Precast concrete plants lay steel formwork profiles by hand. The work is heavy, slow and hard on backs, and the profiles have to lie accurately. These plants need an overhead gantry robot that takes two profiles at a time from a feed line, turns them if needed, and sets them down at about the same height anywhere in a large area. Profiles arrive in pairs, lying along the line.

The order includes the line's frame, the guard on the operator's side, a control desk and a hand pendant. The plant adds the line's rollers and drive, the rest of the guard and the control cabinet. The hall is indoors, with cement dust.

The maker is a steel fabricator with a small machine shop. Its saw takes 6 m lengths, and its mill can't take long weldments. This is a middle-priced machine, built to order.

| Item | Target or limit |
|---|---|
| Volume | 12 a year |
| Payload | 100 kg at each of two grippers, together |
| Travel of each gripper | 7 m along the line, 6 m across, 1.5 m lift, 90° each way |
| Speed | 1.5 m/s along and across, 0.7 m/s lift, 60°/s turn |
| Repeatability | 1 mm |
| Profile | 1,800 long, 100 high, body 60 wide, head flange 80 × 10 mm |
| Pick places | profile's underside 840 mm above floor, centres 3 m apart along the line |
| Tool interface | ISO 9409-1-160-6-M10 |
| Floor area of the gantry | 12 × 16.5 m |
| Height, at any position | 6 m |
| Mass of the whole order | 18 t |
| Line frame | at least 10 m long |
| Supply | 400 V three-phase, 20 kW; air at 6 bar |
| Guard | at least 1.8 m high; openings to ISO 13857 |

The designer's answer:

**What the loads ask**

Each handling unit is estimated at 575 kg and carries 100 kg. The bridge is estimated at 3,300 kg, so 4,650 kg moves along the hall. All masses are estimates until weighed.

The worst wheel, at the front, carries a quarter of the bridge, 84% of one loaded unit at the end of its travel, and 70 kg more because both masts hang before their girders: 825 + 570 + 70 kg, or 14.4 kN.

**Carrying two profiles 3 m apart**

1. **The bridge runs on raised runways.** A portal on floor rails would take its legs along. Four 4 m legs of 300 × 300 × 8 section weigh about 1,150 kg, a quarter more mass to accelerate, and their rails would lie on the plant's floor. Fixed columns avoid both.

2. **There are two girders, 3 m apart, each with one unit.** On a single girder each mast would hang 1.5 m out: 325 kg × 9.81 × 1.5 = 4.8 kN m of twist in the girder whenever the two stand apart along it. Here the mast is 375 mm from its girder's middle, which gives 1.2 kN m.

3. **Girders are 300 × 400 × 8 hollow section.** A loaded unit at mid-span bends one by 6,620 × 8,760³ / (48 × 210,000 × 2.53×10⁸) = 1.7 mm. The sag repeats, so teaching takes it out. Hollow sections also hold down the mass.

4. **Runways are 300 × 400 × 10, on column rows 5.7 m apart.** Two worst wheels astride mid-bay bend a simply supported bay by about 1.1 mm.

**Steering a 9 m wide bridge**

5. **Only the left rail guides.** A bridge 20 K warmer than the floor is about 2 mm longer, and guiding on both rails could jam. Side rollers run on the left rail with 0.2 mm play on each side. On the right, 60 mm wheels have a 100 mm rail to wander on. Hooks reach under both rails.

6. **The left columns are therefore braced.** They take the carriages' cross force, 2 × 3.0 kN at peak. The right columns are plain 500 mm boxes, and the front one also carries the cables up.

7. **One motor turns both runway pinions through a cross shaft.** Two motors would need a second amplifier and would lose the mechanical link. The shaft keeps the bridge square with the power off. With both units at the far side, its long half takes 60% of the peak torque and twists 270 N m × 4,405 mm / (81,000 × 641,000 mm⁴) = 0.023 rad, or 1.1 mm at the rack. This falls away at standstill.

8. **Wheel axles are 42CrMo4, 50 mm thick.** The wheel's middle is 105 mm beyond the supporting sleeve: 14.4 kN × 105 / 12,160 mm³ = 124 MPa.

**Force at each axis**

Friction is left out. Peak is 2.5 times rated.

| Axis | Need | Rated drive |
|---|---|---|
| Bridge | 4,650 kg × 0.8 m/s² = 3.7 kN | 19 × 10 × 0.95 / 0.048 = 3.8 kN |
| Carriage | 675 kg × 1.5 m/s² = 1.0 kN | 6.4 × 7 × 0.96 / 0.036 = 1.2 kN |
| Mast | 325 kg × 9.81 = 3.2 kN | 9.5 × 16 × 0.94 / 0.036 = 4.0 kN |
| Wrist | 27 kg m² × 4 rad/s² = 108 N m | 1.27 × 100 × 0.9 = 114 N m |

9. **Racks and pinions drive the three long axes.** Belts over 7 m would stretch. Absolute encoders save a homing run.

10. **The carriage hangs on two rails, one on top of the girder and one on its front.** Mast and load stand 270 mm before the top rail. Their 860 N m puts about 2.3 kN on the lower blocks, which are rated 49.5 kN each.

11. **The mast moves, and its motor stays on the carriage.** At the lowest position the load is 1.9 m below the guide blocks. A 250 N side force bends the 160 × 160 × 6 tube about 0.3 mm.

12. **The brake holds the mast.** The load puts 3,190 × 0.036 / 16 = 7 N m on the motor, against a 25 N m brake.

**Holding a profile without relying on friction**

13. **Each jaw has a 60° V groove that seats the head flange.** On its 30° flank, half of 100 kg needs 490 × tan 30° = 283 N of closing force. An 80 mm cylinder gives 3.0 kN at 6 bar. A pinion between two racks keeps the jaws centred. Without current the valve goes to its middle, and check valves hold the jaws. They sit in the valve, so a burst hose could still drop the profile: they must move onto the cylinders' ports before release.

14. **The wrist runs in two taper roller bearings and ends in the ISO flange.** The plant's other tools fit once the gripper, its adapter and their long locating pin are off.

**Power to parts that move**

15. **Three amplifiers ride in a box on each carriage.** In the cabinet, they would send three motor cables per unit through the long chains. Now one 20 mm trunk and one air hose do. A 55 m³/h filter fan carries off an estimated 200 W with an 11 K rise.

16. **Cables run from a terminal box in lidded floor ducts, up the front right column and through a chain beside the right runway.** Further chains serve each carriage and mast.

17. **Travel switches trip 950, 550 and 80 mm before the buffers.** The bridge brake gives 32 × 10 / 0.048 = 6.7 kN, so from 1.5 m/s it needs about 0.86 m, including 50 ms to close.

**Making it with a 6 m saw and a small mill**

- Frame, bridge, carriages and masts: S355 hollow section, sawn and welded. Runways are two 6 m lengths and a 1.9 m tail; girders are 5.4 m with two tails. Their splices stay away from mid-span.
- Plates: laser-cut. Holes that must line up are made after welding.
- Rail, rack and bearing seats: bright bar or plate, welded on, stress-relieved, then ground in one holding, since the mill is too short.
- Wheels, axles, spindles and housings: turned, with bearing seats ground.
- Drive pinions: 16MnCr5, hobbed and case-hardened.
- Gripper base: milled aluminium, to keep weight off the mast.
- Boxes and console: sheet, laser-cut, folded and powder coated. Twelve sets a year don't pay for press tools.
- Bought: gear motors, drive racks, profile rails, bearings, cylinders, chains, amplifiers, controls and mesh.

**Assembly and service**

1. Anchor the columns, fit each runway and then its rack, add the ties, and set the gauge in the slotted holes.
2. Lay ducts and feed line.
3. Fit rails and racks to the girders, bolt on the trucks, and lift the bridge on.
4. Fit hooks, buffers, rollers and cross shaft. Square the bridge by turning a tube in its coupling, then clamp it.
5. Build wrist and gripper onto each mast, the mast onto its carriage, and hang the carriage.
6. Add drive boxes, chains and cables, then guard and console. Fill any dip in the floor that leaves more than 20 mm under the mesh.

Cartridges feed a felt pinion at each rack drive for twelve months. A covered hand hole in the mast reaches the wrist motor's plug.

**Check against the brief**

The second mast brake named below and the check valves on the cylinders' ports aren't yet in the model that follows, and hold up its release.

- Travel: met, 7 × 6 × 1.5 m and ±90°. The line's frame ends at its bearers, since a raised beam 1,200 mm high would stop a gripper 354 mm short of its lowest place; anything the plant fixes to the frame must stay lower than the jaws. The lowered jaws, at 846 mm, pass 6 mm over the line's bearers, less the sag of girder and runway (1.7 + 1.1 mm), which must be checked once the line is levelled. The give of the mast's rubber buffer has to fit into the 3 mm left, or the mast stop must sit higher. A profile's underside gets down to 801 mm above the floor.
- Payload: met by the drive figures above, for a profile held at its middle.
- Speed: met between the travel switches; the motors turn at no more than 2,984 of 3,000 rpm.
- Repeatability of 1 mm: to be tested, once the controls correct for heat. Without that, 20 K shift the place farthest from the left rail by 7,380 × 20 × 12 × 10⁻⁶ = 1.8 mm.
- Profile and pick places: met at nominal size; jaws open to 100 mm for the 80 mm flange, and line and girders match 840 mm and 3 m. With the flange seated, the jaws clear the 60 mm body by only 1.3 mm on each side, so the buyer must state the profiles' tolerances.
- Tool interface: met, a 200 mm flange with six M10 on a 160 mm circle and a 10 mm pin.
- Floor area: met, 10.3 × 14.6 m.
- Height: met, 5.3 m with masts raised.
- Mass: 15.1 t by estimate; to be weighed.
- Line frame: met, 11.2 m in two modules that suit the saw.
- Supply: met, 17 kW and 6 bar; the connection needs 25 kVA, which the plant has yet to confirm.
- Guard: met, 2.55 m. Its 27 × 52 openings ask 200 mm, and a profile's end stays at least 290 mm away. Over a guard of 1.98 m ISO 13857 would ask up to 800 mm; from 2.5 m on, 100 mm will do. Through a 166 mm gap below, √(290² + 635²) = 698 mm would be within an arm's 850 mm, so the mesh starts 18 mm above the floor, since a slot up to 20 mm asks 120 mm. One panel is cut out, with 2 mm to spare, round the 94 mm high cable duct that passes under it, and the openings left there are no larger than the mesh's own.
- Cement dust: not shown. Boxes have gaskets and filters, and the rail blocks scrapers, but racks and rails lie open; their wear, and covers for them, have to be worked out.
- Volume: suits the processes chosen. Price: not costed, which is due before release.

Weak spots, all still open:

- Each mast hangs on one brake, with no counterweight. The brake has to be proved under torque once a shift. Someone teaching with the pendant may stand below, so each mast needs a second, independent brake that can catch its 325 kg. That need is missed: the force that stops a falling mast, beyond the 3.2 kN that hold it, the brake's place on the carriage, and how it is released and proved have still to be worked out.
- The pick place is 150 mm from the front buffer and 39 mm above the lower one, so the approach runs on the slow ramp. The buyer has to be asked whether the cycle allows it.
- The cross shaft's twist delays settling after a hard stop. How long is to be calculated, and a stiffer tube chosen if need be.

design.py (build123d, millimetres) builds the pieces and their assembly, and ends with product, the parts list, where each made piece names the folder of its shop programs. Its other words: bodies: what moves as one, the first standing still; joins: how the copies of a body hold; joints: a tree, each at 0 in the pose drawn; stops: copies that meet at the end of a range; couples: gears, screws, belts and cables; cables: drawn only; order: each copy with the way it comes from, and how far; show: about six seconds of the product at work; stands: false if it is held, hung or bolted down; mounted: what a wall, door or bench holds; yearly: how many are made in a year; spec: the ratings, loads, sizes and flows of such a product; drives: what moves each axis; tools: tool points with their payload. Part 1 of 6:

FILE: design.py
"""Overhead gantry robot: a double-girder bridge with two handling units, over a fenced feed line.

x runs along the bridge, y along the runways, z up. The machine's axes are X (bridge, along y),
Y (carriages, along x), Z (masts), C (grippers) and the jaws.
"""
import math
from collections import defaultdict

from build123d import *


UP, DOWN, RIGHT, LEFT, BACK, FRONT = (0, 0, 1), (0, 0, -1), (1, 0, 0), (-1, 0, 0), (0, 1, 0), (0, -1, 0)
ON_BASE = (Align.CENTER, Align.CENTER, Align.MIN)
UNDER_TOP = (Align.CENTER, Align.CENTER, Align.MAX)
CLEAR = {3: 3.4, 5: 5.5, 6: 6.6, 8: 9, 10: 11, 12: 13.5, 16: 17.5, 20: 22}  # clearance holes, ISO 273 medium
PITCH = {3: 0.5, 5: 0.8, 6: 1, 8: 1.25, 10: 1.5, 12: 1.75, 16: 2, 20: 2.5, 24: 3}
NUTS, SWITCH_NUT, ROLLER_NUT = {5: (8, 4.7), 6: (10, 5.2), 12: (18, 10.8)}, (18, 6), (30, 10)  # across flats, height: ISO 4032, and ISO 4035 M12 x 1 and M20 x 1.5
WASHERS = {8: (16, 8.4, 1.6), 12: (24, 13, 2.5), 16: (30, 17, 3)}  # ISO 7089
COUNTERBORE = {8: (15, 9), 10: (18, 11)}  # for socket screws
RIVET_NUT, RIVET_NUT_HEAD, RIVET_NUT_THREAD = (9, 14), (13, 1.5), 6.5  # M6, in thin tube: its hole and depth
STUD = (5, 12)  # self-clinching, in the boxes
EARTH_LUGS = {5: (10, 1, 5.5, 20), 8: (16, 2, 8.5, 30)}  # by screw: ring, its thickness, barrel, reach
FOOT_T = 10  # plates under M12 anchors
ANCHOR_SLEEVE, ANCHOR_HOLE = 32, 35  # the sleeve of an M24 anchor goes through its plate
TAPPING, TAPPING_PILOT, TAPPING_CLEAR = 4.2, 3.3, 4.5  # sheet-metal screws
VENT = 30  # vents of closed sections
# Seats of rails, racks and bearings are lined up on packers and welded on; the weldment is stress-relieved and straightened, and its seats are finished in one holding.
SEAT_STOCK = 0.5  # the weldments are too long for the mill, so their seats are ground


def grid(across, along, x=0, y=0):
    """The four corners of a rectangular hole pattern."""
    return [(x + i * across / 2, y + j * along / 2) for i in (-1, 1) for j in (-1, 1)]


def row(count, pitch):
    """Evenly spaced places about zero."""
    return [(k - (count - 1) / 2) * pitch for k in range(count)]


def ring(count, diameter, start=0):
    """Evenly spaced places on a bolt circle."""
    turns = [math.radians(start + 360 * k / count) for k in range(count)]
    return [(diameter / 2 * math.cos(t), diameter / 2 * math.sin(t)) for t in turns]


# X, Y and Z run from buffer to buffer. A travel switch trips a braking distance before each end. From there the amplifier's safety monitor
# watches a ramp down to the 250 mm/s that the buffers take, and closes the brake if the axis is faster.
X_LEAD, Y_LEAD, Z_LEAD = 950, 550, 80  # from full speed with the rated load, on the brake alone, which takes 50 ms to close
X_RANGE = (-400, 6600)
Y_STROKE = 6000
Z_RANGE = (-430, 1070)
C_RANGE = (-90, 90)
JAW_STROKE, JAW_SHUT = 40, 20  # each jaw's travel and the least opening
PAYLOAD = 100  # kg at each gripper

# ---- Frame. Hollow sections are (width, height, wall) ----
SPAN = 9000
RUNWAY, RUNWAY_TOP = (300, 400, 10), 4200
# Runways, girders and ties are longer than the saw takes. Their splices are bevelled, welded through on a backing strip and dressed; they are drawn as plain butts
RUNWAY_LENGTH, RUNWAY_TAIL = 6000, 1900  # two lengths and a tail to a runway, spliced away from the middles of the bays
RUNWAY_FRONT = -2035
RUNWAY_BACK = RUNWAY_FRONT + 2 * RUNWAY_LENGTH + RUNWAY_TAIL
RUNWAY_Z = RUNWAY_TOP - RUNWAY[1] / 2
RUNWAY_WALL_X = (SPAN - RUNWAY[0]) / 2  # the inner wall, which carries the rack
RUNWAY_END_T = 15
COLUMN_ROWS = (0, 5700, 11400)
SEAT, CAP, CAP_OUT = (240, 720, 25), (540, 720, 20), 105
CAP_BOLTS = grid(170, 620)  # M16
GAUGE_SET = 10  # slots in the caps and tie flanges let each runway be set so far either way
COLUMN_TOP = RUNWAY_TOP - RUNWAY[1] - SEAT[2] - CAP[2]
BASE_T = 25
LEFT_COLUMN, RIGHT_COLUMN, RIGHT_COLUMN_OUT = (300, 300, 8), (500, 500, 8), 100
BRACE, BRACE_LEAN, BRACE_OUT = (200, 300, 8), 6, 260  # its top lies BRACE_OUT outside the runway's middle
FOOT_BEAM, FOOT_BEAM_LENGTH, FOOT_OUT = (350, 150, 10), 1000, 275
FOOT_TOP = BASE_T + FOOT_BEAM[1]
BRACE_HEIGHT = COLUMN_TOP - FOOT_TOP
SOLE, SOLE_ANCHORS = (1100, 540), grid(900, 450)  # M24
SOLE_EARTH = (-300, 215)  # M8 for the frame's earth wire
BASE, BASE_ANCHORS = (800, 800), grid(660, 660)  # M24
DUCT, DUCT_LENGTH, DUCT_FEET = (260, 100, 5), 4200, row(2, 2600)
DUCT_XS = [s * (DUCT_LENGTH / 2 + 2) - 10 for s in (-1, 1)]
DUCT_FOOT, DUCT_ANCHORS = (80, 390, FOOT_T), [(0, -168), (0, 168)]  # M12
DUCT_LID, DUCT_LID_PLAY = (20, 4), 1  # skirt and wall
FEEDER, FEEDER_LENGTH, FEEDER_END, FEEDER_FEET = (120, 80, 4), 2760, -137, row(2, 2000)  # from the terminal stand to the front duct
DUCT_SLEEVE, CABLE_WAY = (250, 100, 5), 64  # from that duct into the column; the holes that the cables pass
DUCT_WAY_Z, COLUMN_WAY_ZS = 52, (BASE_T + DUCT_SLEEVE[1] / 2, COLUMN_TOP - 250)
CABLE_DUCT, CABLE_DUCT_LENGTH = (120, 60, 4), 3300  # behind each girder
GIRDER_DUCT_AT = (400, 3200)  # x and z of its start
TIE, TIE_LENGTH, TIE_RISE = (120, 160, 5), 4480, 20  # two saw lengths to a tie
TIE_FLANGE, TIE_BOLTS = (260, 280, 12), grid(180, 220)  # M12
RAIL, RAIL_LENGTH, RAIL_X, RAIL_MID = (100, 30 - SEAT_STOCK), 5500, 4380, 3565  # running rail: two lengths, welded together and ground over
RAIL_TOP = RUNWAY_TOP + RAIL[1]
X_STOP = (80, 100, 150)
CAM, X_CAM_X = (40, 1000, 30), 4470  # it covers a travel switch from its lead to the buffers

# ---- Racks and pinions, 20 degrees: (module, teeth, section, hole from the tips, screw) ----
X_RACK, Y_RACK, Z_RACK = (4, 589, 39, 25, 10), (3, 708, 29, 18, 8), (3, 172, 29, 18, 8)
X_RACK_Y, RACK_PITCH, RAIL_PITCH = 2565, 320, 80  # RAIL_PITCH is the standard one of sizes 30 and 35
X_RACK_HOLES, Y_RACK_HOLES, Z_RACK_HOLES = row(24, RACK_PITCH), row(20, RACK_PITCH), row(13, 125)
Y_RAIL_HOLES, Z_RAIL_HOLES = row(96, RAIL_PITCH), row(28, RAIL_PITCH)  # the caps that close their counterbores aren't drawn
RACK_DOWEL, RACK_DOWEL_DEPTH = (8, 40), 11  # ISO 2338, reamed in once the mesh is set
RACK_DOWELS, Z_RACK_DOWELS = [k * RACK_PITCH for k in (-10, -2, 2, 10)], row(2, 875)
PINION_TEETH, BACKLASH = 24, 0.2
X_PINION, PINION = (4, 38, 24, 70), (3, 30, 20, 56)  # module, face, hub length, hub diameter
X_PINION_RECESS = (50, 12)
PINION_BORE, PINION_SEAT = 32, 49.5
PINION_KEY, HUB_KEY, WRIST_KEY = (10, 8, 45, 5), (12, 8, 50, 5), (10, 8, 63, 5)  # DIN 6885 A: width, height, length, depth in the shaft
KEY_HEADROOM = 0.3
PINION_WASHER, AXLE_WASHER = (44, 6), (60, 10)  # they clamp hub and bearing rings; their screws get 10 and 20 N m
X_PITCH_R, PITCH_R = X_PINION[0] * PINION_TEETH / 2, PINION[0] * PINION_TEETH / 2
FELT_TEETH, X_FELT, FELT = 18, (4, 36), (3, 28)  # a felt pinion greases each rack: module, face
FELT_AXLE, FELT_STUD, FELT_PLAY = (30, 12, 22), (10, 8), 0.2  # collar, journal, head
FELT_FLANGE, FELT_SCREWS, FELT_HOLE = (72, 110, 6), [(0, -45), (0, 45)], 64  # of the axle that hangs through the saddle; M6
X_FELT_R, FELT_R = X_FELT[0] * FELT_TEETH / 2, FELT[0] * FELT_TEETH / 2
LUBRICATOR, LUBRICATOR_NECK, GREASE_PORT = (70, 100), 30, (10, 1, 8)  # port: thread, pitch, depth
NIPPLE = (6, 5.5, 7, 10)  # DIN 71412 A: thread, its length, across flats, height

# ---- Bridge ----
GIRDER, GIRDER_LENGTH = (300, 400, 8), 4080  # from the bridge's middle to an end plate
GIRDER_MIDDLE = 5400  # one length spans the middle, and a tail is spliced to each of its ends
GIRDER_FRONTS = (-1025, 1975)
GIRDER_PITCH = GIRDER_FRONTS[1] - GIRDER_FRONTS[0]
GIRDER_Z = 3260
GIRDER_TOP = GIRDER_Z + GIRDER[1] / 2
HAND_HOLES, HAND_HOLE, HAND_HOLE_RISE = (1100, 1960), 60, 25  # from the bridge's middle
GIRDER_END = (460, 440, 20)
GIRDER_BOLTS = grid(390, 120) + grid(390, 320)  # M20
GIRDER_DOWELS, DOWEL = [(-195, 0), (195, 0)], (16, 40)  # ISO 2338
STRIP, STRIP_LENGTH = (32, 15 - SEAT_STOCK), 3840  # seats of the profile rails: two lengths, welded together and ground over
X_RACK_STRIP, Y_RACK_STRIP, SHOULDER = 25, 20, (8 - SEAT_STOCK, 20)  # widths of the racks' seats; the bar that a rack or the top rail is set against
LOW_RAIL_Z, TOP_RAIL_Y, Y_RACK_Y = 3110, 45, 158  # y from the girder's front face
Y_STOP, Y_STOP_Y = (80, 40, 110), 102
Y_CAM_Z = 3280  # on the front face
HANGER, HANGER_BOTTOM, HANGER_TOP = (150, 300, 10), 3030, 4440
HANGER_INSIDE = GIRDER_LENGTH + 2 * GIRDER_END[2]
HANGER_X = HANGER_INSIDE + HANGER[0] / 2
HANGER_SCREWS = [(x, z) for z in (4245, 4390) for x in (-40, 40)]  # M10
HANGER_CAP = (138, 288, 8)
TRUCK_BEAM, TRUCK_BEAM_Z = (120, 200, 6), 3160
WHEEL_D, WHEEL_W, WHEEL_RIB_D = 200, 60, 80
WHEEL_Z = RAIL_TOP + WHEEL_D / 2
WHEEL_BEARING = (50, 90, 20)  # 6210-2RS
WHEEL_SEAT = WHEEL_BEARING[1] - 0.02  # M7: the outer rings turn under the load
AXLE_COLLAR_D, AXLE_SLIP, END_PLAY = 60, 0.15, 0.5
SLEEVE_D, SLEEVE_HOLE, SLEEVE_PROUD = 70, 70.2, 5  # welded through the hanger
AXLE_SHOULDER = RAIL_X - WHEEL_W / 2 - HANGER_INSIDE
END_THREAD = 28  # depth of the M10 holes in shaft ends
SPACER = (60, 50.2, WHEEL_W - 2 * WHEEL_BEARING[2])
HOOK_T, HOOK_GAP, HOOK_SIDE, HOOK_REACH, HOOK_DEPTH, HOOK_TOP = 20, 3, 8, 10, 45, 230
HOOK_BUFFER_Z = 135  # above the runway
ROLLER, ROLLER_STUD, ROLLER_PLAY = (47, 24), (20, 1.5, 40.5, 21), 0.2  # cam follower KR47: its stud is 20 h7, with a thread on its outer end only
ROLLER_BAR, ROLLER_BAR_LENGTH, ROLLER_BAR_START = (60, 25), 360, -65
ROLLER_XS = [RAIL_X - HANGER_X + s * (RAIL[0] / 2 + ROLLER[0] / 2 + ROLLER_PLAY) for s in (-1, 1)]
BIG_BUFFER, BUFFER = (75, 50, 12, 37), (40, 30, 8, 23)  # diameter, height, stud, its length
SWITCH, SWITCH_GAP = (12, 1, 60), 4  # inductive, M12 x 1; the gap is set by its thread and nut
SWITCH_LUG, SWITCH_LUG_RISE = (225, 32, 10), 20  # over the switch's face
X_SWITCH_Z = RUNWAY_TOP + CAM[2] + SWITCH_GAP
X_SWITCH_YS = (GIRDER_FRONTS[0] + GIRDER[0] - 36, GIRDER_FRONTS[1] + 36)

# ---- X drive ----
SHAFT_Z = 3920
POST, POST_BOTTOM, POST_TOP = (100, 100, 8), 3280, 4060
GIRDER_POSTS, X_DRIVE_X = (-3600, -300, 3800), 500
PAD = (64, 250, 20 - SEAT_STOCK)
PILLOW_BORE, PILLOW_H, PILLOW_FOOT, PILLOW_BOLTS, PILLOW_BODY = 60, 69.8, (241, 70, 25), 184, (136, 45)  # sizes of UCP212
PILLOW_INSERT, PILLOW_RING, PILLOW_GRUBS = (110, 27), (76, -25, 40), 30  # outer ring; inner ring and its ends; where its M10 grub screws lie
PAD_Y = GIRDER_FRONTS[0] + GIRDER[0] + POST[1] + PAD[2]
SHAFT_Y = PAD_Y + PILLOW_H
DRIVE_PLATE, DRIVE_BOLTS = (230, 200, PAD[2]), grid(160, 100)  # M10
SHAFT_TUBE = (60.3, 5)  # with its journal welded in, it is straightened and ground all along to JOURNAL_D
SPIGOT_D, SPIGOT_L = 50, 80  # enters the tube
JOURNAL_L, JOURNAL_D = 170, PILLOW_BORE - 0.03
X_RACK_Z = SHAFT_Z + X_PITCH_R - X_RACK[0] + X_RACK[3]  # height of the rack's screws
X_PINION_OUT = RUNWAY_WALL_X - STRIP[1] - (X_RACK[2] - X_PINION[1]) / 2
JOURNAL_SHOULDER = X_PINION_OUT - X_PINION[1] - X_PINION[2]
# Each coupling is keyed to the gearbox and only clamped to its tube: the bridge is squared by turning the tube in it. Its hubs are split, and come off sideways.
COUPLING, COUPLING_HUB, HUB_BORE, HUB_GAP = (120, 160), 65, 40, 2
X_GEARBOX, X_STUB = (200, 2 * PILLOW_H), 66  # length and square of its housing; each output end
HUB_FROM_DRIVE = X_GEARBOX[0] / 2 + HUB_GAP
SHAFT_START = HUB_FROM_DRIVE + COUPLING[1] - COUPLING_HUB + 1
SHAFT_LENGTHS = {s: JOURNAL_SHOULDER - JOURNAL_L - s * X_DRIVE_X - SHAFT_START for s in (-1, 1)}
POST_Y = PAD_Y - PAD[2] - POST[1] / 2
X_FELT_Z, X_FELT_REACH, X_FELT_PORT = SHAFT_Z + X_PITCH_R - X_FELT_R, X_PINION_OUT - X_FELT[1] - 1 - HANGER_X - POST[0] / 2, 37  # from a hanger's bearing post

# ---- Servo gear motors: (flange, length, rotor diameter, rotor length, shaft) and (N m, ratio, efficiency) ----
X_MOTOR, Y_MOTOR, Z_MOTOR, C_MOTOR = (180, 360, 100, 90, 32), (130, 230, 70, 60, 24), (138, 330, 70, 90, 24), (80, 150, 36, 45, 14)
X_RATING, Y_RATING, Z_RATING, C_RATING = (19, 10, 0.95), (6.4, 7, 0.96), (9.5, 16, 0.94), (1.27, 100, 0.9)
OVERLOAD = 2.5
X_NECK, Y_GEARBOX, Z_GEARBOX, Z_NECK, C_GEARBOX = 170, (115, 150), (130, 130), 110, (100, 110)
GEAR_FLANGE, GEAR_BOLTS, GEAR_PILOT = (190, 140, 15), grid(160, 110), (80, 4)  # M10
C_PILOT, C_BOLTS, C_THREAD, C_SHAFT = (60, 3), ring(4, 75, 45), 16, (32, 95)  # M8
GEAR_BORE = GEAR_PILOT[0] + 0.4  # leaves room to set the pinion's mesh
PLUG_D, PLUG_BACK, PLUG_END = 26, 45, 10  # M23 hybrid socket on each motor

# ---- Profile rails: width, height, waist, height with block, gap under it, block width, length, steel length, hole square ----
SIZE_35, SIZE_30 = (34, 29, 25, 55, 7.5, 70, 112, 80, 50), (28, 26, 20.5, 45, 6, 60, 97, 70, 40)
RAIL_BORE, BLOCK_THREAD = (14, 12), 12  # counterbores for M8; depth of the blocks' M8 holes

# ---- Carriage: x from its middle, y from the girder's front face ----
CARRIAGE_X = -2820
Y_RANGE = (-Y_STROKE / 2 - CARRIAGE_X, Y_STROKE / 2 - CARRIAGE_X)
PLATE_W, PLATE_T, PLATE_FOOT_W = 760, 20, 420
PLATE_BOTTOM, PLATE_WAIST, PLATE_TOP = 2700, 3030, 3930
BLOCK_LAND, Z_LAND = 76, (164, 770)  # the blocks stand on ground lands: width of the bands for Y, width and height of the one for Z
PLATE_BACK = SEAT_STOCK - STRIP[1] - SIZE_35[3]
PLATE_FRONT = PLATE_BACK - PLATE_T
WINDOW, WINDOW_AT = (120, 270, 20), (250, 3330)
SADDLE_BOTTOM = GIRDER_TOP + STRIP[1] + SIZE_35[3] - SEAT_STOCK
SADDLE_TOP, SADDLE_REAR = SADDLE_BOTTOM + PLATE_T, 182
Y_BLOCK_XS = (-260, 260)
Y_PINION_AT = (120, Y_RACK_Y - Y_RACK[3] + Y_RACK[0] - PITCH_R)
Y_SHAFT = SADDLE_TOP - (GIRDER_TOP + STRIP[1] + 1)  # from the gear motor's flange to the pinion's outer face
Y_FELT_AT, Y_FELT_REACH = (-35, Y_PINION_AT[1] + PITCH_R - FELT_R), Y_SHAFT + 0.5 - FELT[1]
Y_SWITCHES = [(x, Y_CAM_Z) for x in (-355, 355)]
Y_SWITCH_Y = -CAM[0] - SWITCH_GAP
UPRIGHT, UPRIGHT_X = (50, 100, 5), 345
HEAD_BEAM, HEAD_BEAM_LENGTH, HEAD_BOTTOM = (100, 150, 4), 1740, 4250
HEAD_TOP = HEAD_BOTTOM + HEAD_BEAM[1]
HEAD_ARM, HEAD_ARM_LENGTH, HEAD_ARM_X, HEAD_CAP_T = (200, 350, 4), 600, 605, 3
TOW, TOW_FOOT = (80, 80, 6), (100, 112, 8)
Z_BLOCK_ZS, Z_RAIL_XS = (2800, 3400), (-48, 48)
Z_STOP, Z_STOP_AT, Z_BUFFER_OUT = (40, 60, 50), (130, 3300), 35
STRIKER, STRIKER_GAP = (70, 95, 40), 15  # from the carriage plate
Z_SWITCHES = [(Z_STOP_AT[0], Z_STOP_AT[1] + s * (Z_STOP[2] / 2 + BUFFER[1] + Z_LEAD)) for s in (-1, 1)]  # a striker starts the monitor's ramp as it passes
Z_SWITCH_Y = PLATE_FRONT - STRIKER_GAP + SWITCH_GAP

# ---- Mast and wrist ----
MAST, MAST_BOTTOM, MAST_TOP = (160, 160, 6), 1630, 4180
MAST_SEAT, MAST_SEAT_X, MAST_SEAT_LENGTH = (196, 12 - SEAT_STOCK), -32, 2530
MAST_SEAT_Y = PLATE_FRONT + SEAT_STOCK - SIZE_30[3]
MAST_SEAT_Z = MAST_TOP - MAST_SEAT_LENGTH / 2
MAST_Y = MAST_SEAT_Y - MAST_SEAT[1] - MAST[1] / 2
Z_RAIL_LENGTH, Z_RAIL_Z, Z_RACK_AT = 2280, 2790, (-110, 3350)
Z_PINION_AT = (Z_RACK_AT[0] - Z_RACK[3] + Z_RACK[0] - PITCH_R, 3680)
Z_SHAFT = PLATE_BACK - MAST_SEAT_Y - 1
Z_FELT_AT, Z_FELT_REACH = (Z_PINION_AT[0] - PITCH_R - FELT_R, Z_PINION_AT[1]), Z_SHAFT - PLATE_T - FELT[1] - 0.5  # it runs on the pinion
MAST_PORT, MAST_INLET_Z, MAST_OUTLET_Z = 44, 3420, 1990  # cable holes
MAST_HATCH, MAST_HATCH_Z, HATCH_COVER, HATCH_SCREWS = 90, 1890, (130, 150, 3), grid(110, 130)  # hand hole at the C motor's socket; M5
MAST_FOOT, MAST_FOOT_HOLE, MAST_FOOT_BOLTS = (240, 200, 20), 136, grid(196, 100)  # M10
WRIST_TOP = MAST_BOTTOM - MAST_FOOT[2]
WRIST_PLATE, WRIST_REGISTER = (250, 20), 3
HOUSING_D, HOUSING_L, HOUSING_RIB, HOUSING_BOLTS = 140, 99, (80, 45, 65), ring(6, 116, 30)  # rib: bore, from, to; M8
HOUSING_TOP = WRIST_TOP - WRIST_PLATE[1] + WRIST_REGISTER
HOUSING_THREAD, HOUSING_NIPPLE = 22, 16  # the grease nipple lies so far under its top
TAPER = (50, 90, 21.75, 20, 17)  # 30210: bore, outside, width in all, of the cone, of the cup
HOUSING_SEAT, HOUSING_OUTSIDE = TAPER[1] - 0.04, HOUSING_D - 0.04  # P7 for the cups; play in the plate's register
SEAL = (70, 90, 10)  # DIN 3760
LOCK_NUT = (50, 1.5, 70, 11)  # KM10
TOOL_Z = HOUSING_TOP - 122
TOOL_FLANGE, TOOL_BOLTS, TOOL_RECESS = (200, 20), ring(6, 160, 30), (100, 8)  # ISO 9409-1-160-6-M10
ADAPTER_T, ADAPTER_RECESS, ADAPTER_SCREWS = 20, 6, grid(72, 94)  # it is screwed to the flange from below, and the gripper to it between its open jaws; M8
GRIPPER_Z = TOOL_Z - ADAPTER_T
TOOL_PIN, TOOL_PIN_AT = (10, 40), (80, 0)
SPINDLE_L, SPINDLE_RELIEF, SPINDLE_GRIP = 112, (47.5, 3), 70
SPINDLE_SHOULDER = HOUSING_TOP - HOUSING_RIB[2] - TAPER[2] - TOOL_Z
SPINDLE_NUT = HOUSING_TOP - HOUSING_RIB[1] + TAPER[2] - TOOL_Z
SPINDLE_HOLLOW = 42
STOP_PIN, STOP_PIN_AT, STOP_PIN_DEPTH = (16, 50), (-84, 0), 16  # ISO 2338, set with retaining compound; it meets one of two pins in the housing
STOP_TURN, STOP_RISE = 74, 18  # those lie five degrees past the ends of the wrist's range

# ---- Gripper: z from the adapter ----
GRIP_BASE, GRIP_CORNER, GRIP_PILOT = (400, 200, 20), 6, (99.9, 5)
GRIP_RAIL_LENGTH, GRIP_RAIL_YS, GRIP_RAIL_HOLES = 290, (-70, 70), row(4, 80)
SLIDE = (90, 200, 20)
SLIDE_X = JAW_SHUT / 2 + JAW_STROKE + SLIDE[0] / 2  # its middle with the jaws open
SLIDE_TOP = -GRIP_BASE[2] - SIZE_30[3]
JAW_TOP = SLIDE_TOP - SLIDE[2]
JAW, JAW_TIP, JAW_BOLTS = (18, 240, 90), (12, 21), [(y, z) for y in (-18, 18) for z in (-15, -60)]  # the tip's lead-in: across, up; M8
JAW_VEE, JAW_VEE_Z = (20, 13, 60), -40  # mouth, depth, angle: it finds the work's flange and seats it, so that the load neither hangs on friction nor tips
VEE_SLOPE = math.tan(math.radians(JAW_VEE[2] / 2))
HOLDER, JAW_SCREWS, JAW_THREAD = (45, 60, 75), (29, 52), 26  # M10, from the gripping face
CYLINDER, CYLINDER_BOLTS, CYLINDER_BORE = (95.5, 94), grid(72, 72), 80  # ISO 21287, 80 x 40
CYLINDER_PORTS, ROD_D, ROD_STUD, ROD_THREAD = (12, 82), 20, (12, 14), 20  # the rod is screwed in with thread lock
CYLINDER_BLOCK, CYLINDER_BLOCK_X, ROD_HOLE = (40, 110, 105), 178, 25
CYLINDER_BLOCK_SCREWS, CYLINDER_BLOCK_THREAD = grid(22, 36), 26  # M8
ROD_Z = SLIDE_TOP - SLIDE[2] / 2
SYNC = (2, 20, 22)  # module, teeth, face of the pinion that keeps the jaws centred; it bears one cylinder's whole force
SYNC_R, SYNC_HUB, SYNC_REACH, SYNC_END_PLAY = SYNC[0] * SYNC[1] / 2, 32, 41, 0.4
SYNC_BUSH = (20, 23, 25)  # ISO 3547
SYNC_PIN_HEAD, SYNC_PIN_SEAT, SYNC_PIN_JOURNAL, SYNC_PIN_END = (26, 16), SYNC_BUSH[0] + 0.05, SYNC_BUSH[0] - 0.03, 2
CIRCLIP, CIRCLIP_GROOVE = (1.2, 2.6, 4), (19, 1.3)  # DIN 471 20 x 1.2: thickness, width, lug
SYNC_RACK, SYNC_RACK_ENDS, SYNC_GAPS, SYNC_SCREWS = (20, 25), (-18, 138), range(-2, 10), (70, 98, 126)  # x with the jaws open; M8
SYNC_RACK_Y = SYNC_R - SYNC[0] + SYNC_RACK[0] / 2
VALVE, VALVE_X, VALVE_SCREWS = (36, 70, 28), 130, [(0, -24), (0, 24)]  # M5
VALVE_PORTS, VALVE_FITTING, VALVE_PLUG = grid(20, 20), 14, (57.5, 48)

# ---- Energy chains and troughs ----
CHAIN_H, CHAIN_WALL, CHAIN_TAB, CHAIN_SCREWS = 55, 6, 40, (-20, 20)  # M6
X_CHAIN_W, CHAIN_W = 120, 70
ANGLE, ANGLE_SCREWS, ANGLE_PLAY = (56, 18, 50, 3), [(-15, 11), (15, 11)], 0.5  # end brackets: length, foot, height, sheet; M6
TROUGH_T, TROUGH_END = 2, 50
X_TROUGH, Y_TROUGH = (2000, 760, 170, 140), (1750, 880, 110, 100)  # length, distance between its supports, width, height
X_TROUGH_FRONT, X_TROUGH_X, Y_TROUGH_LEFT, Y_TROUGH_Y = -2620, 4730, 400, 238
X_FEED = 250  # gap in the trough, where the cables come up
X_SUPPORT, X_SUPPORT_W, X_SUPPORT_X = (300, 150, 6), 60, 4675
Y_SUPPORT_W = 102
TOW_Y, TOW_TOP, TOW_END = -970, 4700, 4850
X_CHAIN_LOW = RUNWAY_TOP + X_SUPPORT[1] + TROUGH_T + CHAIN_H / 2
X_CHAIN_R = (TOW_TOP + CHAIN_H / 2 - X_CHAIN_LOW) / 2
X_CHAIN_BEND, X_CHAIN_FIXED = -2190, X_TROUGH_FRONT + 2 * X_TROUGH[0] - TROUGH_END
Y_CHAIN_LOW, Y_CHAIN_R = GIRDER_TOP + POST[1] + TROUGH_T + CHAIN_H / 2, 205
Y_CHAIN_BEND, Y_CHAIN_FIXED, Y_TOW_X = 760, Y_TROUGH_LEFT + TROUGH_END, 565
Y_TOW_BOTTOM = Y_CHAIN_LOW + 2 * Y_CHAIN_R + CHAIN_H / 2
# Rollers carry the upper runs, so that no span is over 2.3 m. Those on the runway lie 10 under the tow arm, which passes over them.
CHAIN_ROLLER_D, CHAIN_ROLLER_STUD, ROLLER_STAND, STAND_HEAD = 70, (12, 14), (60, 15), 25  # a stand ends so far above its stud
X_ROLLER_YS, X_ROLLER_X, X_ROLLER_Z = (1200, 3400), 4630, TOW_TOP - TOW[1] - 10 - CHAIN_ROLLER_D / 2
Y_ROLLER_X, Y_STAND_BOTTOM, Y_ROLLER_Z = -520, 3340, Y_TOW_BOTTOM - CHAIN_H - 5 - CHAIN_ROLLER_D / 2
Z_CHAIN_Y, Z_CHAIN_BEND, Z_CHAIN_FIXED, Z_CHAIN_MOVING = -260, 2300, 3700, 3300
TRUNK_D, X_CABLE_D, MOTOR_CABLE_D, GRIPPER_CABLE_D, HOSE_D, JAW_HOSE_D, LEAD_D, CORD_D = 20, 18, 11, 8, 10, 6, 5, 14
EARTH_D, FRAME_EARTH_D = 4, 7  # 6 and 16 mm2

# ---- Boxes: (width, height, depth) ----
BOX_T, LID_LIP, LID_PLAY, LID_SCREW_IN = 1.5, 30, 0.3, 10
GASKET, GASKET_SQUEEZE = (12, 6), 2  # foam strip in each lid
LID_FACE = GASKET[1] - GASKET_SQUEEZE + BOX_T  # over the box's rim
LID_EARTH = (110, -70)
DRIVE_BOX, DRIVE_BOX_Z, DRIVE_BOX_BACK, DRIVE_BOX_BOLTS = (650, 380, 215), 3820, -355, grid(560, 160)  # M8
DRIVE_BOX_BUTTON = (-255, 40)
BRACKET_T, BRACKET_X, BRACKET_FLANGE, BRACKET_H, BRACKET_BOLT_X = 8, 310, 55, 320, 345
BRACKET_R = 12
Z_CHAIN_R = (BRACKET_X - MAST[0] / 2 - CHAIN_H) / 2
ENTRY, ENTRY_WINDOW, ENTRY_SCREWS, ENTRY_HOLE = (70, 170, 10), (56, 130), [(0, -76), (0, 76)], 21
ENTRY_HOLES = [(x, y) for y in row(5, 25) for x in row(2, 26)]
DRIVE_BOX_ENTRY = (200, 20)
MOUNT_PLATE, MOUNT_WINDOW = (610, 340, 8), (90, 190)  # it spreads the amplifiers' heat to the box
LUG_T = 4.5  # fixing lugs of the amplifiers and terminal blocks
AMPLIFIER, AMPLIFIER_XS, AMPLIFIER_SCREWS = (60, 220, 160), (-200, -130, -60), [(0, -123), (0, 123)]  # M5
AMPLIFIER_SOCKET = (6, 110)  # how far it stands out, and its height
AMPLIFIER_PORTS, PORT_H = {"bus": 5, "signals": -30, "24 V": -70}, 3  # rows of sockets on its front
PORT_XS = (14, -14)  # in and out
TERMINALS, TERMINALS_AT = (110, 44, 40), (60, -100)
FUSES, FUSES_AT = (110, 50, 58), (55, 137)
FILTER, FILTER_WINDOW, FILTER_SCREWS, FILTER_DEPTH, FAN_DEPTH = (150, 3, 14), 125, grid(138, 138), 100, 60  # frame: square, its thickness, height of its cover
BOARD, BOARD_AT, BOARD_HOLES, BOARD_HOLE, STANDOFF = (110, 80, 1.6), (55, 60), grid(100, 70), 3.2, (5.5, 10, 6)
BOARD_CORNER = 3
BOARD_PLUGS = {"supply": (-38, -29), "Z": (-25, -29), "Y": (-12, -29), "C": (5, -29), "gripper": (30, -29)}
SWITCH_PLUGS, PLUG_H = [(x, 30) for x in row(4, 21)], 7
SMALL_BOX, SMALL_BOX_BOLTS, SMALL_BOX_BUTTON, SMALL_BOX_ENTRY = (400, 280, 150), grid(350, 200), (-150, -30), 62  # M6
LONG_TERMINALS, POWER_ROW, SIGNAL_ROW = (170, 44, 40), 0, 75  # in the terminal box
BASE_SOCKET, SOCKET_WINDOW, SOCKET_SCREWS, SOCKET_INSIDE = (93, 43, 29), (60, 35), grid(83, 32), 12  # heavy-duty connectors of size 10 B under the terminal box
SOCKET_XS, SOCKET_DEPTHS = row(2, 286), (35, 88)
STAND, STAND_H, STAND_AT, STAND_BOX_Z = (40, 40, 3), 920, (-3660, -3000), 780  # before the fence
AIR_UNIT, AIR_UNIT_Z, AIR_COIL = (50, 50, 150), 330, 45  # each of its three modules
AIR_UNIT_SCREWS = [(0, -95), (0, 95)]

# ---- Console ----
CONSOLE_AT, CONSOLE_W, CONSOLE_T, CONSOLE_SIDE_T, CONSOLE_LIP = (-4400, -3130), 534, 2, 3, 30
CONSOLE_BOTTOM, CONSOLE_TOP, CONSOLE_BACK = 680, 1400, 160
DESK_FRONT, DESK_EDGE, DESK_SLOPE = -220, 800, 30
DESK_TOP = DESK_EDGE - DESK_FRONT * math.tan(math.radians(DESK_SLOPE))
DESK_BUTTONS = [(x, 70) for x in row(6, 80)] + [(x, 170) for x in row(4, 100)]  # up the slope from its edge
BUTTON_HOLE, BUTTON_THREAD, BEZEL = 22.3, (22, 1.5), (29.5, 11)  # IEC 60947-5-1, 22 mm
CONSOLE_POST, CONSOLE_FOOT, CONSOLE_ANCHORS, GUSSET = (70, 4), (280, 280, FOOT_T), grid(220, 220), (95, 110, 6)
CONSOLE_PORT_Z, CONSOLE_WAY = 170, 50
CONSOLE_PLATE = (520, 360, 6)  # on the post, under the floor
GLAND = (25, 1.5, 9, 30, 30)  # M25: thread, pitch, its length, across flats, height
TOUCH, TOUCH_Z, TOUCH_BODY, TOUCH_SCREEN, TOUCH_SCREWS = (440, 370, 8), 1170, (380, 310, 60), (340, 270), grid(412, 342)  # M5
COVER_SCREWS = grid(400, CONSOLE_TOP - CONSOLE_BOTTOM - 36)
COVER_GRIP, COVER_STUDS = 20, [(x, CONSOLE_BACK - 18) for x in row(2, 400)]  # its top lip hangs on two studs in the roof
SIDE_BOX_Z, SIDE_BOX_BACK, SIDE_BOX_WAY = 1190, 110, 40

# ---- Fence ----
FENCE_POST, FENCE_H, FENCE_PITCH = (60, 60, 3), 2570, 2250
FENCE_X, FENCE_Y, FENCE_CORNER = -2740, -2900, 580
FENCE_FOOT, FENCE_ANCHORS = (100, 180, FOOT_T), [(0, -65), (0, 65)]  # M12
FENCE_SCREW_ZS, FENCE_SCREW_X = (130, 590, 1050, 1510, 1970, 2430), 14  # M6
MESH, MESH_WIRE, MESH_BOTTOM, MESH_ROWS = (30, 55), 3, 18, 46  # round wires are drawn square
MESH_DUCT_GAP = 2  # round the feeder duct, which passes through one panel
MESH_H = MESH_ROWS * MESH[1] + MESH_WIRE  # for its openings ISO 13857 asks 200; the work passes 290 from its folds
MESH_FOLDS, MESH_FOLD = (5, 14, 23, 32, 41), 25  # the level wires at the tips of its stiffening folds, and their depth
MESH_BAR, MESH_CLIP = 29.5, (48, 40, 2)
PENDANT, PENDANT_AT = (70, 100, 330), (-6885, 1671)  # it hangs on the wire at this height
STATION, STATION_OUT, STATION_Z, STATION_CAP = (85, 600, 95), 270, 1270, 12  # its near end from the post
STATION_ARM, STATION_ARM_LENGTH, STATION_SCREWS = 30, 780, [(-370, 0), (-770, 0)]  # square bar; M6
STATION_BUTTONS, STATION_STOP = [x - 80 for x in row(5, 70)], 240

# ---- Feed line ----
# The line is the plant's own conveyor: only its frame is drawn, without the rollers, drive and stops that bring the work to the robot
LINE_BEAM, LINE_LENGTH, LINE_MIDS, LINE_ROWS, LINE_TOP = (250, 200, 5), 5600, (-5900, -300), (-950, 1350), 780
LINE_LEG, LINE_LEG_YS, LINE_FOOT, LINE_ANCHORS = (200, 300, 5), (-1400, 1400), (340, 400, FOOT_T), [(-135, 0), (135, 0)]
BEARER, BEARER_YS = (80, 60, 4), [-8250 + 750 * k for k in range(15)]
BEARER_LENGTH = LINE_ROWS[1] - LINE_ROWS[0] + 200
PROFILE, PROFILE_LENGTH, PROFILE_X, PROFILE_YS = (60, 90, 3), 1800, 200, (-1500, 1500)  # the work
PROFILE_FLANGE = (80, 10)
BEARER_TOP = LINE_TOP + BEARER[1]


# ======================================== shared sketches and features ========================================
def spot(x, y, z, up=UP, right=None):
    """A place whose z points along up; its y is upright unless right says otherwise."""
    right = right or (RIGHT if up in (UP, DOWN) else Vector(UP).cross(Vector(up)))
    return Plane((x, y, z), right, up).location


def hollow(section, plane=Plane.XY):
    """A cold-formed hollow section, EN 10219."""
    width, height, wall = section
    with BuildSketch(plane) as shape:
        RectangleRounded(width, height, 2 * wall)
        RectangleRounded(width - 2 * wall, height - 2 * wall, wall, mode=Mode.SUBTRACT)
    return shape.sketch


def outline(width, height, corner=5, x=0, y=0):
    """A plate's outline with rounded corners."""
    with BuildSketch() as shape:
        with Locations((x, y)):
            RectangleRounded(width, height, corner)
    return shape.sketch


def half_section(points):
    """A section for revolving about z, from (diameter, z) points."""
    with BuildSketch(Plane.XZ) as shape:
        Polygon(*[(d / 2, z) for d, z in points], align=None)
    return shape.sketch


def folded(points, t, radius, plane):
    """Sheet of thickness t, folded along a centre line, with that inside radius at each bend."""
    line = [Vector(p) for p in points]
    normals = [Vector(0, 0, 1).cross(b - a).normalized() for a, b in zip(line, line[1:])]
    mitres = [normals[0], *((a + b) / (1 + a.dot(b)) for a, b in zip(normals, normals[1:])), normals[-1]]
    sides = {s: [p + m * s * t / 2 for p, m in zip(line, mitres)] for s in (1, -1)}
    with BuildSketch(plane) as shape:
        Polygon(*[(p.X, p.Y) for p in sides[-1] + sides[1][::-1]], align=None)
        for k, (a, b) in enumerate(zip(normals, normals[1:]), 1):
            inner = 1 if a.cross(b).Z > 0 else -1
            for side, r in ((inner, radius), (-inner, radius + t)):
                fillet(min(shape.vertices(), key=lambda v: (Vector(v) - sides[side][k]).length), r)
    return shape.sketch


def drill(face, spots, d, depth):
    """Holes down from a face; threads are drawn at their major diameter."""
    with Locations([face * Pos(*p) for p in spots]):
        Cylinder(d / 2, depth, align=UNDER_TOP, mode=Mode.SUBTRACT)


def slot(spots, d, t):
    """Holes through a plate, drawn out along x for setting the gauge."""
    with BuildSketch() as shape:
        with Locations(spots):
            SlotOverall(d + 2 * GAUGE_SET, d)
    extrude(shape.sketch, t, mode=Mode.SUBTRACT)


def disc(d, z0, z1, mode=Mode.ADD, on=Location()):
    with Locations(on * Pos(0, 0, z0)):
        Cylinder(d / 2, z1 - z0, align=ON_BASE, mode=mode)


def block(size, x=0, y=0, z=0, mode=Mode.ADD):
    with Locations((x, y, z)):
        Box(*size, align=ON_BASE, mode=mode)


def tray(size, t):
    """A sheet with four sides folded up."""
    # The relieved corners are welded shut and dressed; they are drawn as folded
    width, height, depth = size
    zone = 2 * t
    with BuildPart() as part:
        for across, along, plane in ((width, height, Plane.XZ), (height, width, Plane.YZ)):
            half = (across - t) / 2
            extrude(folded([(-half, depth), (-half, t / 2), (half, t / 2), (half, depth)], t, t, plane), along / 2 - zone - t, both=True)
            with BuildSketch(plane):
                with Locations([(s * half, (depth + zone + t) / 2) for s in (-1, 1)]):
                    Rectangle(t, depth - zone - t)
            extrude(amount=along / 2 - t - 0.2, both=True)
    return part.part


def gear(module, teeth, backlash):
    """Involute teeth of 20 degrees, the first on +x."""
    pitch, angle = module * teeth / 2, math.radians(20)
    base, tip, root = pitch * math.cos(angle), pitch + module, pitch - 1.25 * module
    roll = lambda r: math.sqrt(max(r / base, 1) ** 2 - 1)
    half = lambda r: (math.pi * module / 2 - backlash) / (2 * pitch) + math.tan(angle) - angle - roll(r) + math.atan(roll(r))
    point = lambda r, a: Vector(r * math.cos(a), r * math.sin(a))
    radii, step, edges = [base + (tip - base) * f for f in (0, 0.1, 0.3, 0.6, 1)], 2 * math.pi / teeth, []
    foot, low, wide = half(base), root + 0.14 * module, 0.36 * module / root
    for a in (k * step for k in range(teeth)):
        edges += [Edge.make_three_point_arc(point(root, a - foot - wide), point(low, a - foot - wide / 3), point(base, a - foot)),
                  Edge.make_spline([point(r, a - half(r)) for r in radii]),
                  Edge.make_three_point_arc(point(tip, a - half(tip)), point(tip, a), point(tip, a + half(tip))),
                  Edge.make_spline([point(r, a + half(r)) for r in radii[::-1]]),
                  Edge.make_three_point_arc(point(base, a + foot), point(low, a + foot + wide / 3), point(root, a + foot + wide)),
                  Edge.make_three_point_arc(point(root, a + foot + wide), point(root, a + step / 2), point(root, a + step - foot - wide))]
    return Face(Wire(edges))


def tooth_gap(module, x):
    """The corners of a rack's tooth gap at x; the pitch line is y = 0 and the teeth point to -y."""
    slope, half = math.tan(math.radians(20)), math.pi * module / 4
    mouth, floor = half + module * slope, half - 1.25 * module * slope
    return [(x - mouth, -module), (x - floor, 1.25 * module), (x + floor, 1.25 * module), (x + mouth, -module)]


def keyway_top(bore, key):
    """From the axis to the floor of a hub's keyway."""
    return bore / 2 - key[3] + key[1] + KEY_HEADROOM


def cut_hub_keyway(bore, key, z0, z1):
    block((keyway_top(bore, key), key[0], z1 - z0), x=keyway_top(bore, key) / 2, z=z0, mode=Mode.SUBTRACT)


def cut_shaft_keyway(d, key, z):
    """A keyway on +x, its middle at z."""
    with BuildSketch(Plane((d / 2 - key[3], 0, z), UP, RIGHT)) as shape:
        SlotOverall(key[2], key[0])
    extrude(shape.sketch, key[1], mode=Mode.SUBTRACT)


# ======================================== frame ========================================
def make_left_column():
    with BuildPart() as part:
        extrude(hollow(LEFT_COLUMN), BRACE_HEIGHT)
    return part.part


def make_right_column():
    with BuildPart() as part:
        extrude(hollow(RIGHT_COLUMN), COLUMN_TOP - BASE_T)
    return part.part


COLUMN_WAYS = (spot(-RIGHT_COLUMN[0] / 2, 0, COLUMN_WAY_ZS[0] - BASE_T, LEFT), spot(X_TROUGH_X - SPAN / 2 - RIGHT_COLUMN_OUT, RIGHT_COLUMN[1] / 2, COLUMN_WAY_ZS[1] - BASE_T, BACK))
DUCT_SLEEVE_LENGTH = (BASE[0] - RIGHT_COLUMN[0]) / 2


def make_cable_column():
    """The front right column: the cables rise inside it."""
    with BuildPart() as part:
        add(make_right_column())
        for face in COLUMN_WAYS:
            drill(face, [(0, 0)], CABLE_WAY, RIGHT_COLUMN[2])
    return part.part


def make_duct_sleeve():
    with BuildPart() as part:
        extrude(hollow(DUCT_SLEEVE, Plane.YZ), DUCT_SLEEVE_LENGTH / 2, both=True)
    return part.part


BRACE_LENGTH = BRACE_HEIGHT / math.cos(math.radians(BRACE_LEAN))


def make_brace():
    with BuildPart() as part:
        extrude(hollow(BRACE), BRACE_LENGTH / 2 + BRACE[0], both=True)
        level = (-math.sin(math.radians(BRACE_LEAN)), 0, math.cos(math.radians(BRACE_LEAN)))
        split(bisect_by=Plane((0, 0, BRACE_LENGTH / 2), z_dir=level), keep=Keep.BOTTOM)
        split(bisect_by=Plane((0, 0, -BRACE_LENGTH / 2), z_dir=level), keep=Keep.TOP)
    return part.part


def make_foot_beam():
    with BuildPart() as part:
        extrude(hollow(FOOT_BEAM, Plane.YZ), FOOT_BEAM_LENGTH / 2, both=True)
    return part.part


def make_sole_plate():
    with BuildPart() as part:
        extrude(outline(*SOLE, 20), BASE_T)
        drill(Pos(Z=BASE_T), SOLE_ANCHORS, ANCHOR_HOLE, BASE_T)
        drill(Pos(Z=BASE_T), [SOLE_EARTH], 8, BASE_T)
    return part.part


def make_base_plate():
    with BuildPart() as part:
        extrude(outline(*BASE, 20), BASE_T)
        drill(Pos(Z=BASE_T), BASE_ANCHORS, ANCHOR_HOLE, BASE_T)
    return part.part


def make_cap_plate():
    with BuildPart() as part:
        extrude(outline(*CAP[:2], 20, x=CAP_OUT), CAP[2])
        slot(CAP_BOLTS, CLEAR[16], CAP[2])
        drill(Pos(Z=CAP[2]), [(0, 0), (BRACE_OUT, 0)], VENT, CAP[2])
    return part.part


def make_runway_seat():
    with BuildPart() as part:
        extrude(outline(*SEAT[:2], 20), SEAT[2])
        drill(Pos(Z=SEAT[2]), CAP_BOLTS, 16, SEAT[2])
    return part.part


def make_runway():
    with BuildPart() as part:
        extrude(hollow(RUNWAY, Plane.YZ), RUNWAY_LENGTH / 2, both=True)
    return part.part


def make_runway_tail():
    with BuildPart() as part:
        extrude(hollow(RUNWAY, Plane.YZ), RUNWAY_TAIL / 2, both=True)
    return part.part


def seat_strip(wide, screw, holes, dowels=()):
    """Runs along x from the middle of the rail or rack that it carries."""
    with BuildPart() as part:
        block((STRIP_LENGTH, wide, STRIP[1]), x=STRIP_LENGTH / 2)
        drill(Pos(Z=STRIP[1]), [(x, 0) for x in holes if x > 0], screw, STRIP[1])
        if dowels:
            drill(Pos(Z=STRIP[1]), [(x, 0) for x in dowels if x > 0], RACK_DOWEL[0], STRIP[1])
    return part.part


def make_runway_rack_strip():
    return seat_strip(X_RACK_STRIP, X_RACK[4], X_RACK_HOLES, RACK_DOWELS)


def make_shoulder_bar():
    """Its ground side is y = 0."""
    with BuildPart() as part:
        block((STRIP_LENGTH, *SHOULDER), y=SHOULDER[0] / 2)
    return part.part


def make_runway_end():
    with BuildPart() as part:
        extrude(outline(*RUNWAY[:2], 2 * RUNWAY[2]), RUNWAY_END_T)
        drill(Pos(0, TIE_RISE, RUNWAY_END_T), TIE_BOLTS, 12, RUNWAY_END_T)
    return part.part


def make_running_rail():
    with BuildPart() as part:
        block((RAIL_LENGTH, *RAIL))
    return part.part


def make_bridge_stop():
    with BuildPart() as part:
        block(X_STOP)
    return part.part


def make_switch_cam():
    with BuildPart() as part:
        block(CAM)
    return part.part


def make_tie():
    with BuildPart() as part:
        extrude(hollow(TIE, Plane.YZ), TIE_LENGTH / 2, both=True)
    return part.part


def make_tie_flange():
    with BuildPart() as part:
        extrude(outline(*TIE_FLANGE[:2], 10), TIE_FLANGE[2])
        slot(TIE_BOLTS, CLEAR[12], TIE_FLANGE[2])
    return part.part


def channel(section, length):
    width, height, wall = section
    with BuildPart() as part:
        block((length, width, height))
        block((length, width - 2 * wall, height), z=wall, mode=Mode.SUBTRACT)
    return part.part


def make_floor_duct():
    return channel(DUCT, DUCT_LENGTH)


DUCT_INLET = spot(STAND_AT[0] - DUCT_XS[0], -DUCT[0] / 2, DUCT_WAY_Z - FOOT_T, FRONT)


def make_inlet_duct():
    """The floor duct that the feeder leads into."""
    with BuildPart() as part:
        add(make_floor_duct())
        drill(DUCT_INLET, [(0, 0)], CABLE_WAY, DUCT[2])
    return part.part


def make_feeder_duct():
    return channel(FEEDER, FEEDER_LENGTH)


def lid_section(duct):
    skirt, wall = DUCT_LID
    return duct[0] + 2 * (wall + DUCT_LID_PLAY), skirt, wall


def make_duct_lid():
    return channel(lid_section(DUCT), DUCT_LENGTH / 2 - DUCT_LID_PLAY)


def make_feeder_lid():
    return channel(lid_section(FEEDER), FEEDER_LENGTH)


def make_duct_foot():
    with BuildPart() as part:
        extrude(outline(*DUCT_FOOT[:2], 10), DUCT_FOOT[2])
        drill(Pos(Z=DUCT_FOOT[2]), DUCT_ANCHORS, CLEAR[12], DUCT_FOOT[2])
    return part.part


def make_cable_duct():
    return channel(CABLE_DUCT, CABLE_DUCT_LENGTH)


def angle_screws(chain_w):
    """The screws of a pair of end brackets, about the chain's middle."""
    return [(x, s * (chain_w / 2 + ANGLE_PLAY + y)) for s in (-1, 1) for x, y in ANGLE_SCREWS]


def trough_screws(chain_w):
    """Across a trough: its screws lie beside the chain."""
    return [s * (chain_w / 2 + 7) for s in (-1, 1)]


def trough(size, chain_w, end):
    length, supports, wide, high = size
    half = (wide - TROUGH_T) / 2
    with BuildPart() as part:
        extrude(folded([(-half, high), (-half, TROUGH_T / 2), (half, TROUGH_T / 2), (half, high)], TROUGH_T, TROUGH_T, Plane.YZ), length / 2, both=True)
        drill(Pos(Z=TROUGH_T), [(x, y) for x in row(2, supports) for y in trough_screws(chain_w)], CLEAR[6], TROUGH_T)
        drill(Pos(end * (length / 2 - TROUGH_END), 0, TROUGH_T), [(0, y) for y in CHAIN_SCREWS], CLEAR[6], TROUGH_T)
    return part.part


def make_runway_trough():
    return trough(X_TROUGH, X_CHAIN_W, 1)


def make_girder_trough():
    return trough(Y_TROUGH, CHAIN_W, -1)


def make_runway_trough_support():
    with BuildPart() as part:
        extrude(hollow(X_SUPPORT, Plane.YZ), X_SUPPORT_W / 2, both=True)
        drill(Pos(0, X_SUPPORT_X - X_TROUGH_X, X_SUPPORT[1] / 2), [(0, y) for y in trough_screws(X_CHAIN_W)], 6, X_SUPPORT[2])
    return part.part


def roller_stand(drop):
    """The roller's stud goes in at the origin; the bar reaches so far down from it."""
    wide, t = ROLLER_STAND
    with BuildPart() as part:
        block((wide, drop + STAND_HEAD, t), y=(STAND_HEAD - drop) / 2, z=-t)
        drill(Location(), [(0, 0)], CHAIN_ROLLER_STUD[0], t)
    return part.part


def make_runway_roller_stand():
    return roller_stand(X_ROLLER_Z - RUNWAY_TOP)


def make_girder_roller_stand():
    return roller_stand(Y_ROLLER_Z - Y_STAND_BOTTOM)

# ======================================== bridge ========================================
def make_girder():
    with BuildPart() as part:
        extrude(hollow(GIRDER, Plane.YZ), GIRDER_MIDDLE / 2, both=True)
        drill(spot(0, -GIRDER[0] / 2, HAND_HOLE_RISE, FRONT), [(s * x, 0) for x in HAND_HOLES for s in (-1, 1)], HAND_HOLE, GIRDER[0])
    return part.part


def make_girder_tail():
    with BuildPart() as part:
        extrude(hollow(GIRDER, Plane.YZ), GIRDER_LENGTH - GIRDER_MIDDLE / 2)
    return part.part


def girder_joint(hole):
    with BuildPart() as part:
        extrude(outline(*GIRDER_END[:2], 15), GIRDER_END[2])
        drill(Pos(Z=GIRDER_END[2]), GIRDER_BOLTS, hole, GIRDER_END[2])
        drill(Pos(Z=GIRDER_END[2]), GIRDER_DOWELS, DOWEL[0], GIRDER_END[2])
    return part.part


def make_girder_end():
    return girder_joint(CLEAR[20])


def make_hanger_flange():
    return girder_joint(20)


def make_seating_strip():
    return seat_strip(STRIP[0], 8, Y_RAIL_HOLES)


def make_girder_rack_strip():
    return seat_strip(Y_RACK_STRIP, Y_RACK[4], Y_RACK_HOLES, RACK_DOWELS)


def make_carriage_stop():
    with BuildPart() as part:
        block(Y_STOP)
    return part.part


def make_girder_trough_support():
    with BuildPart() as part:
        extrude(hollow(POST, Plane.YZ), Y_SUPPORT_W / 2, both=True)
        drill(Pos(Z=POST[1] / 2), [(x, 0) for x in trough_screws(CHAIN_W)], 6, POST[2])
    return part.part


def make_hanger():
    with BuildPart() as part:
        extrude(hollow(HANGER), HANGER_TOP - HANGER_BOTTOM)
        drill(spot(HANGER[0] / 2, 0, WHEEL_Z - HANGER_BOTTOM, RIGHT), [(0, 0)], SLEEVE_HOLE, HANGER[0])
        drill(spot(0, -HANGER[1] / 2, -HANGER_BOTTOM, FRONT), HANGER_SCREWS, 10, HANGER[1])
    return part.part


SLEEVE_END = HANGER[0] + SLEEVE_PROUD


def make_axle_sleeve():
    bore, start = WHEEL_BEARING[0], -SLEEVE_PROUD
    with BuildPart() as part:
        revolve(half_section([(bore + 2, start), (SLEEVE_D - 2, start), (SLEEVE_D, start + 1), (SLEEVE_D, SLEEVE_END - 1), (SLEEVE_D - 2, SLEEVE_END),
                              (bore + 2, SLEEVE_END), (bore, SLEEVE_END - 1), (bore, start + 1)]), Axis.Z)
    return part.part


def make_hanger_cap():
    with BuildPart() as part:
        extrude(outline(*HANGER_CAP[:2], 14), HANGER_CAP[2])
    return part.part


def make_truck_beam():
    with BuildPart() as part:
        extrude(hollow(TRUCK_BEAM, Plane.YZ), (GIRDER_PITCH - HANGER[1]) / 2, both=True)
        drill(spot(0, 0, -TRUCK_BEAM[1] / 2, DOWN), [(0, 0)], VENT, TRUCK_BEAM[2])
    return part.part


TOW_POST_H = TOW_TOP - TOW[1] / 2 - HANGER_TOP - HANGER_CAP[2]


def make_tow_post():
    with BuildPart() as part:
        extrude(hollow(TOW), TOW_POST_H + TOW[0])
        split(bisect_by=Plane((0, 0, TOW_POST_H), z_dir=(1, 0, 1)), keep=Keep.BOTTOM)
    return part.part


def make_tow_arm():
    with BuildPart() as part:
        extrude(hollow(TOW, Plane.YZ.offset(-TOW[0])), TOW_END - HANGER_X + TOW[0])
        split(bisect_by=Plane((0, 0, 0), z_dir=(1, 0, 1)), keep=Keep.TOP)
        drill(Pos(X_TROUGH_X - HANGER_X, 0, TOW[1] / 2), [(y, x) for x, y in angle_screws(X_CHAIN_W)], 6, TOW[2])
    return part.part


def make_wheel():
    seat, deep = WHEEL_SEAT, WHEEL_BEARING[2]
    with BuildPart() as part:
        revolve(half_section([(seat + 2, 0), (WHEEL_D - 4, 0), (WHEEL_D, 2), (WHEEL_D, WHEEL_W - 2), (WHEEL_D - 4, WHEEL_W), (seat + 2, WHEEL_W), (seat, WHEEL_W - 1),
                              (seat, WHEEL_W - deep), (WHEEL_RIB_D, WHEEL_W - deep), (WHEEL_RIB_D, deep), (seat, deep), (seat, 1)]), Axis.Z)
    return part.part


AXLE_END = AXLE_SHOULDER + WHEEL_W - END_PLAY


def make_axle():
    d, slip, start = WHEEL_BEARING[0], WHEEL_BEARING[0] - AXLE_SLIP, END_PLAY - SLEEVE_PROUD
    with BuildPart() as part:
        revolve(half_section([(0, start), (slip - 2, start), (slip, start + 1), (slip, SLEEVE_END), (AXLE_COLLAR_D, SLEEVE_END), (AXLE_COLLAR_D, AXLE_SHOULDER),
                              (d, AXLE_SHOULDER), (d, AXLE_END - 1), (d - 2, AXLE_END), (0, AXLE_END)]), Axis.Z)
        drill(Pos(Z=AXLE_END), [(0, 0)], 10, END_THREAD)
        drill(spot(0, 0, start, DOWN), [(0, 0)], 10, END_THREAD)
    return part.part


def make_bearing_spacer():
    with BuildPart() as part:
        disc(SPACER[0], 0, SPACER[2])
        disc(SPACER[1], 0, SPACER[2], Mode.SUBTRACT)
    return part.part


def end_washer(size):
    with BuildPart() as part:
        disc(size[0], 0, size[1])
        disc(CLEAR[10], 0, size[1], Mode.SUBTRACT)
    return part.part


def make_axle_washer():
    return end_washer(AXLE_WASHER)


def make_pinion_washer():
    return end_washer(PINION_WASHER)


def make_hook_plate():
    """Carries the buffer, sweeps the rail and hooks under its edge."""
    rail = RAIL_X - HANGER_X
    edge, over, back = rail - RAIL[0] / 2, RAIL[1] + HOOK_GAP, 10 - HANGER[0] / 2
    with BuildPart() as part:
        with BuildSketch() as shape:
            Polygon((back, -HOOK_DEPTH), (edge + HOOK_REACH, -HOOK_DEPTH), (edge + HOOK_REACH, -HOOK_GAP), (edge - HOOK_SIDE, -HOOK_GAP), (edge - HOOK_SIDE, over),
                    (rail + RAIL[0] / 2, over), (rail + RAIL[0] / 2, HOOK_BUFFER_Z + 45), (edge, HOOK_TOP), (back, HOOK_TOP), align=None)
            fillet(shape.vertices(), 4)
        extrude(amount=HOOK_T)
        drill(Pos(0, -RUNWAY_TOP, HOOK_T), HANGER_SCREWS, CLEAR[10], HOOK_T)
        drill(Pos(Z=HOOK_T), [(rail, HOOK_BUFFER_Z)], BIG_BUFFER[2], HOOK_T)
    return part.part
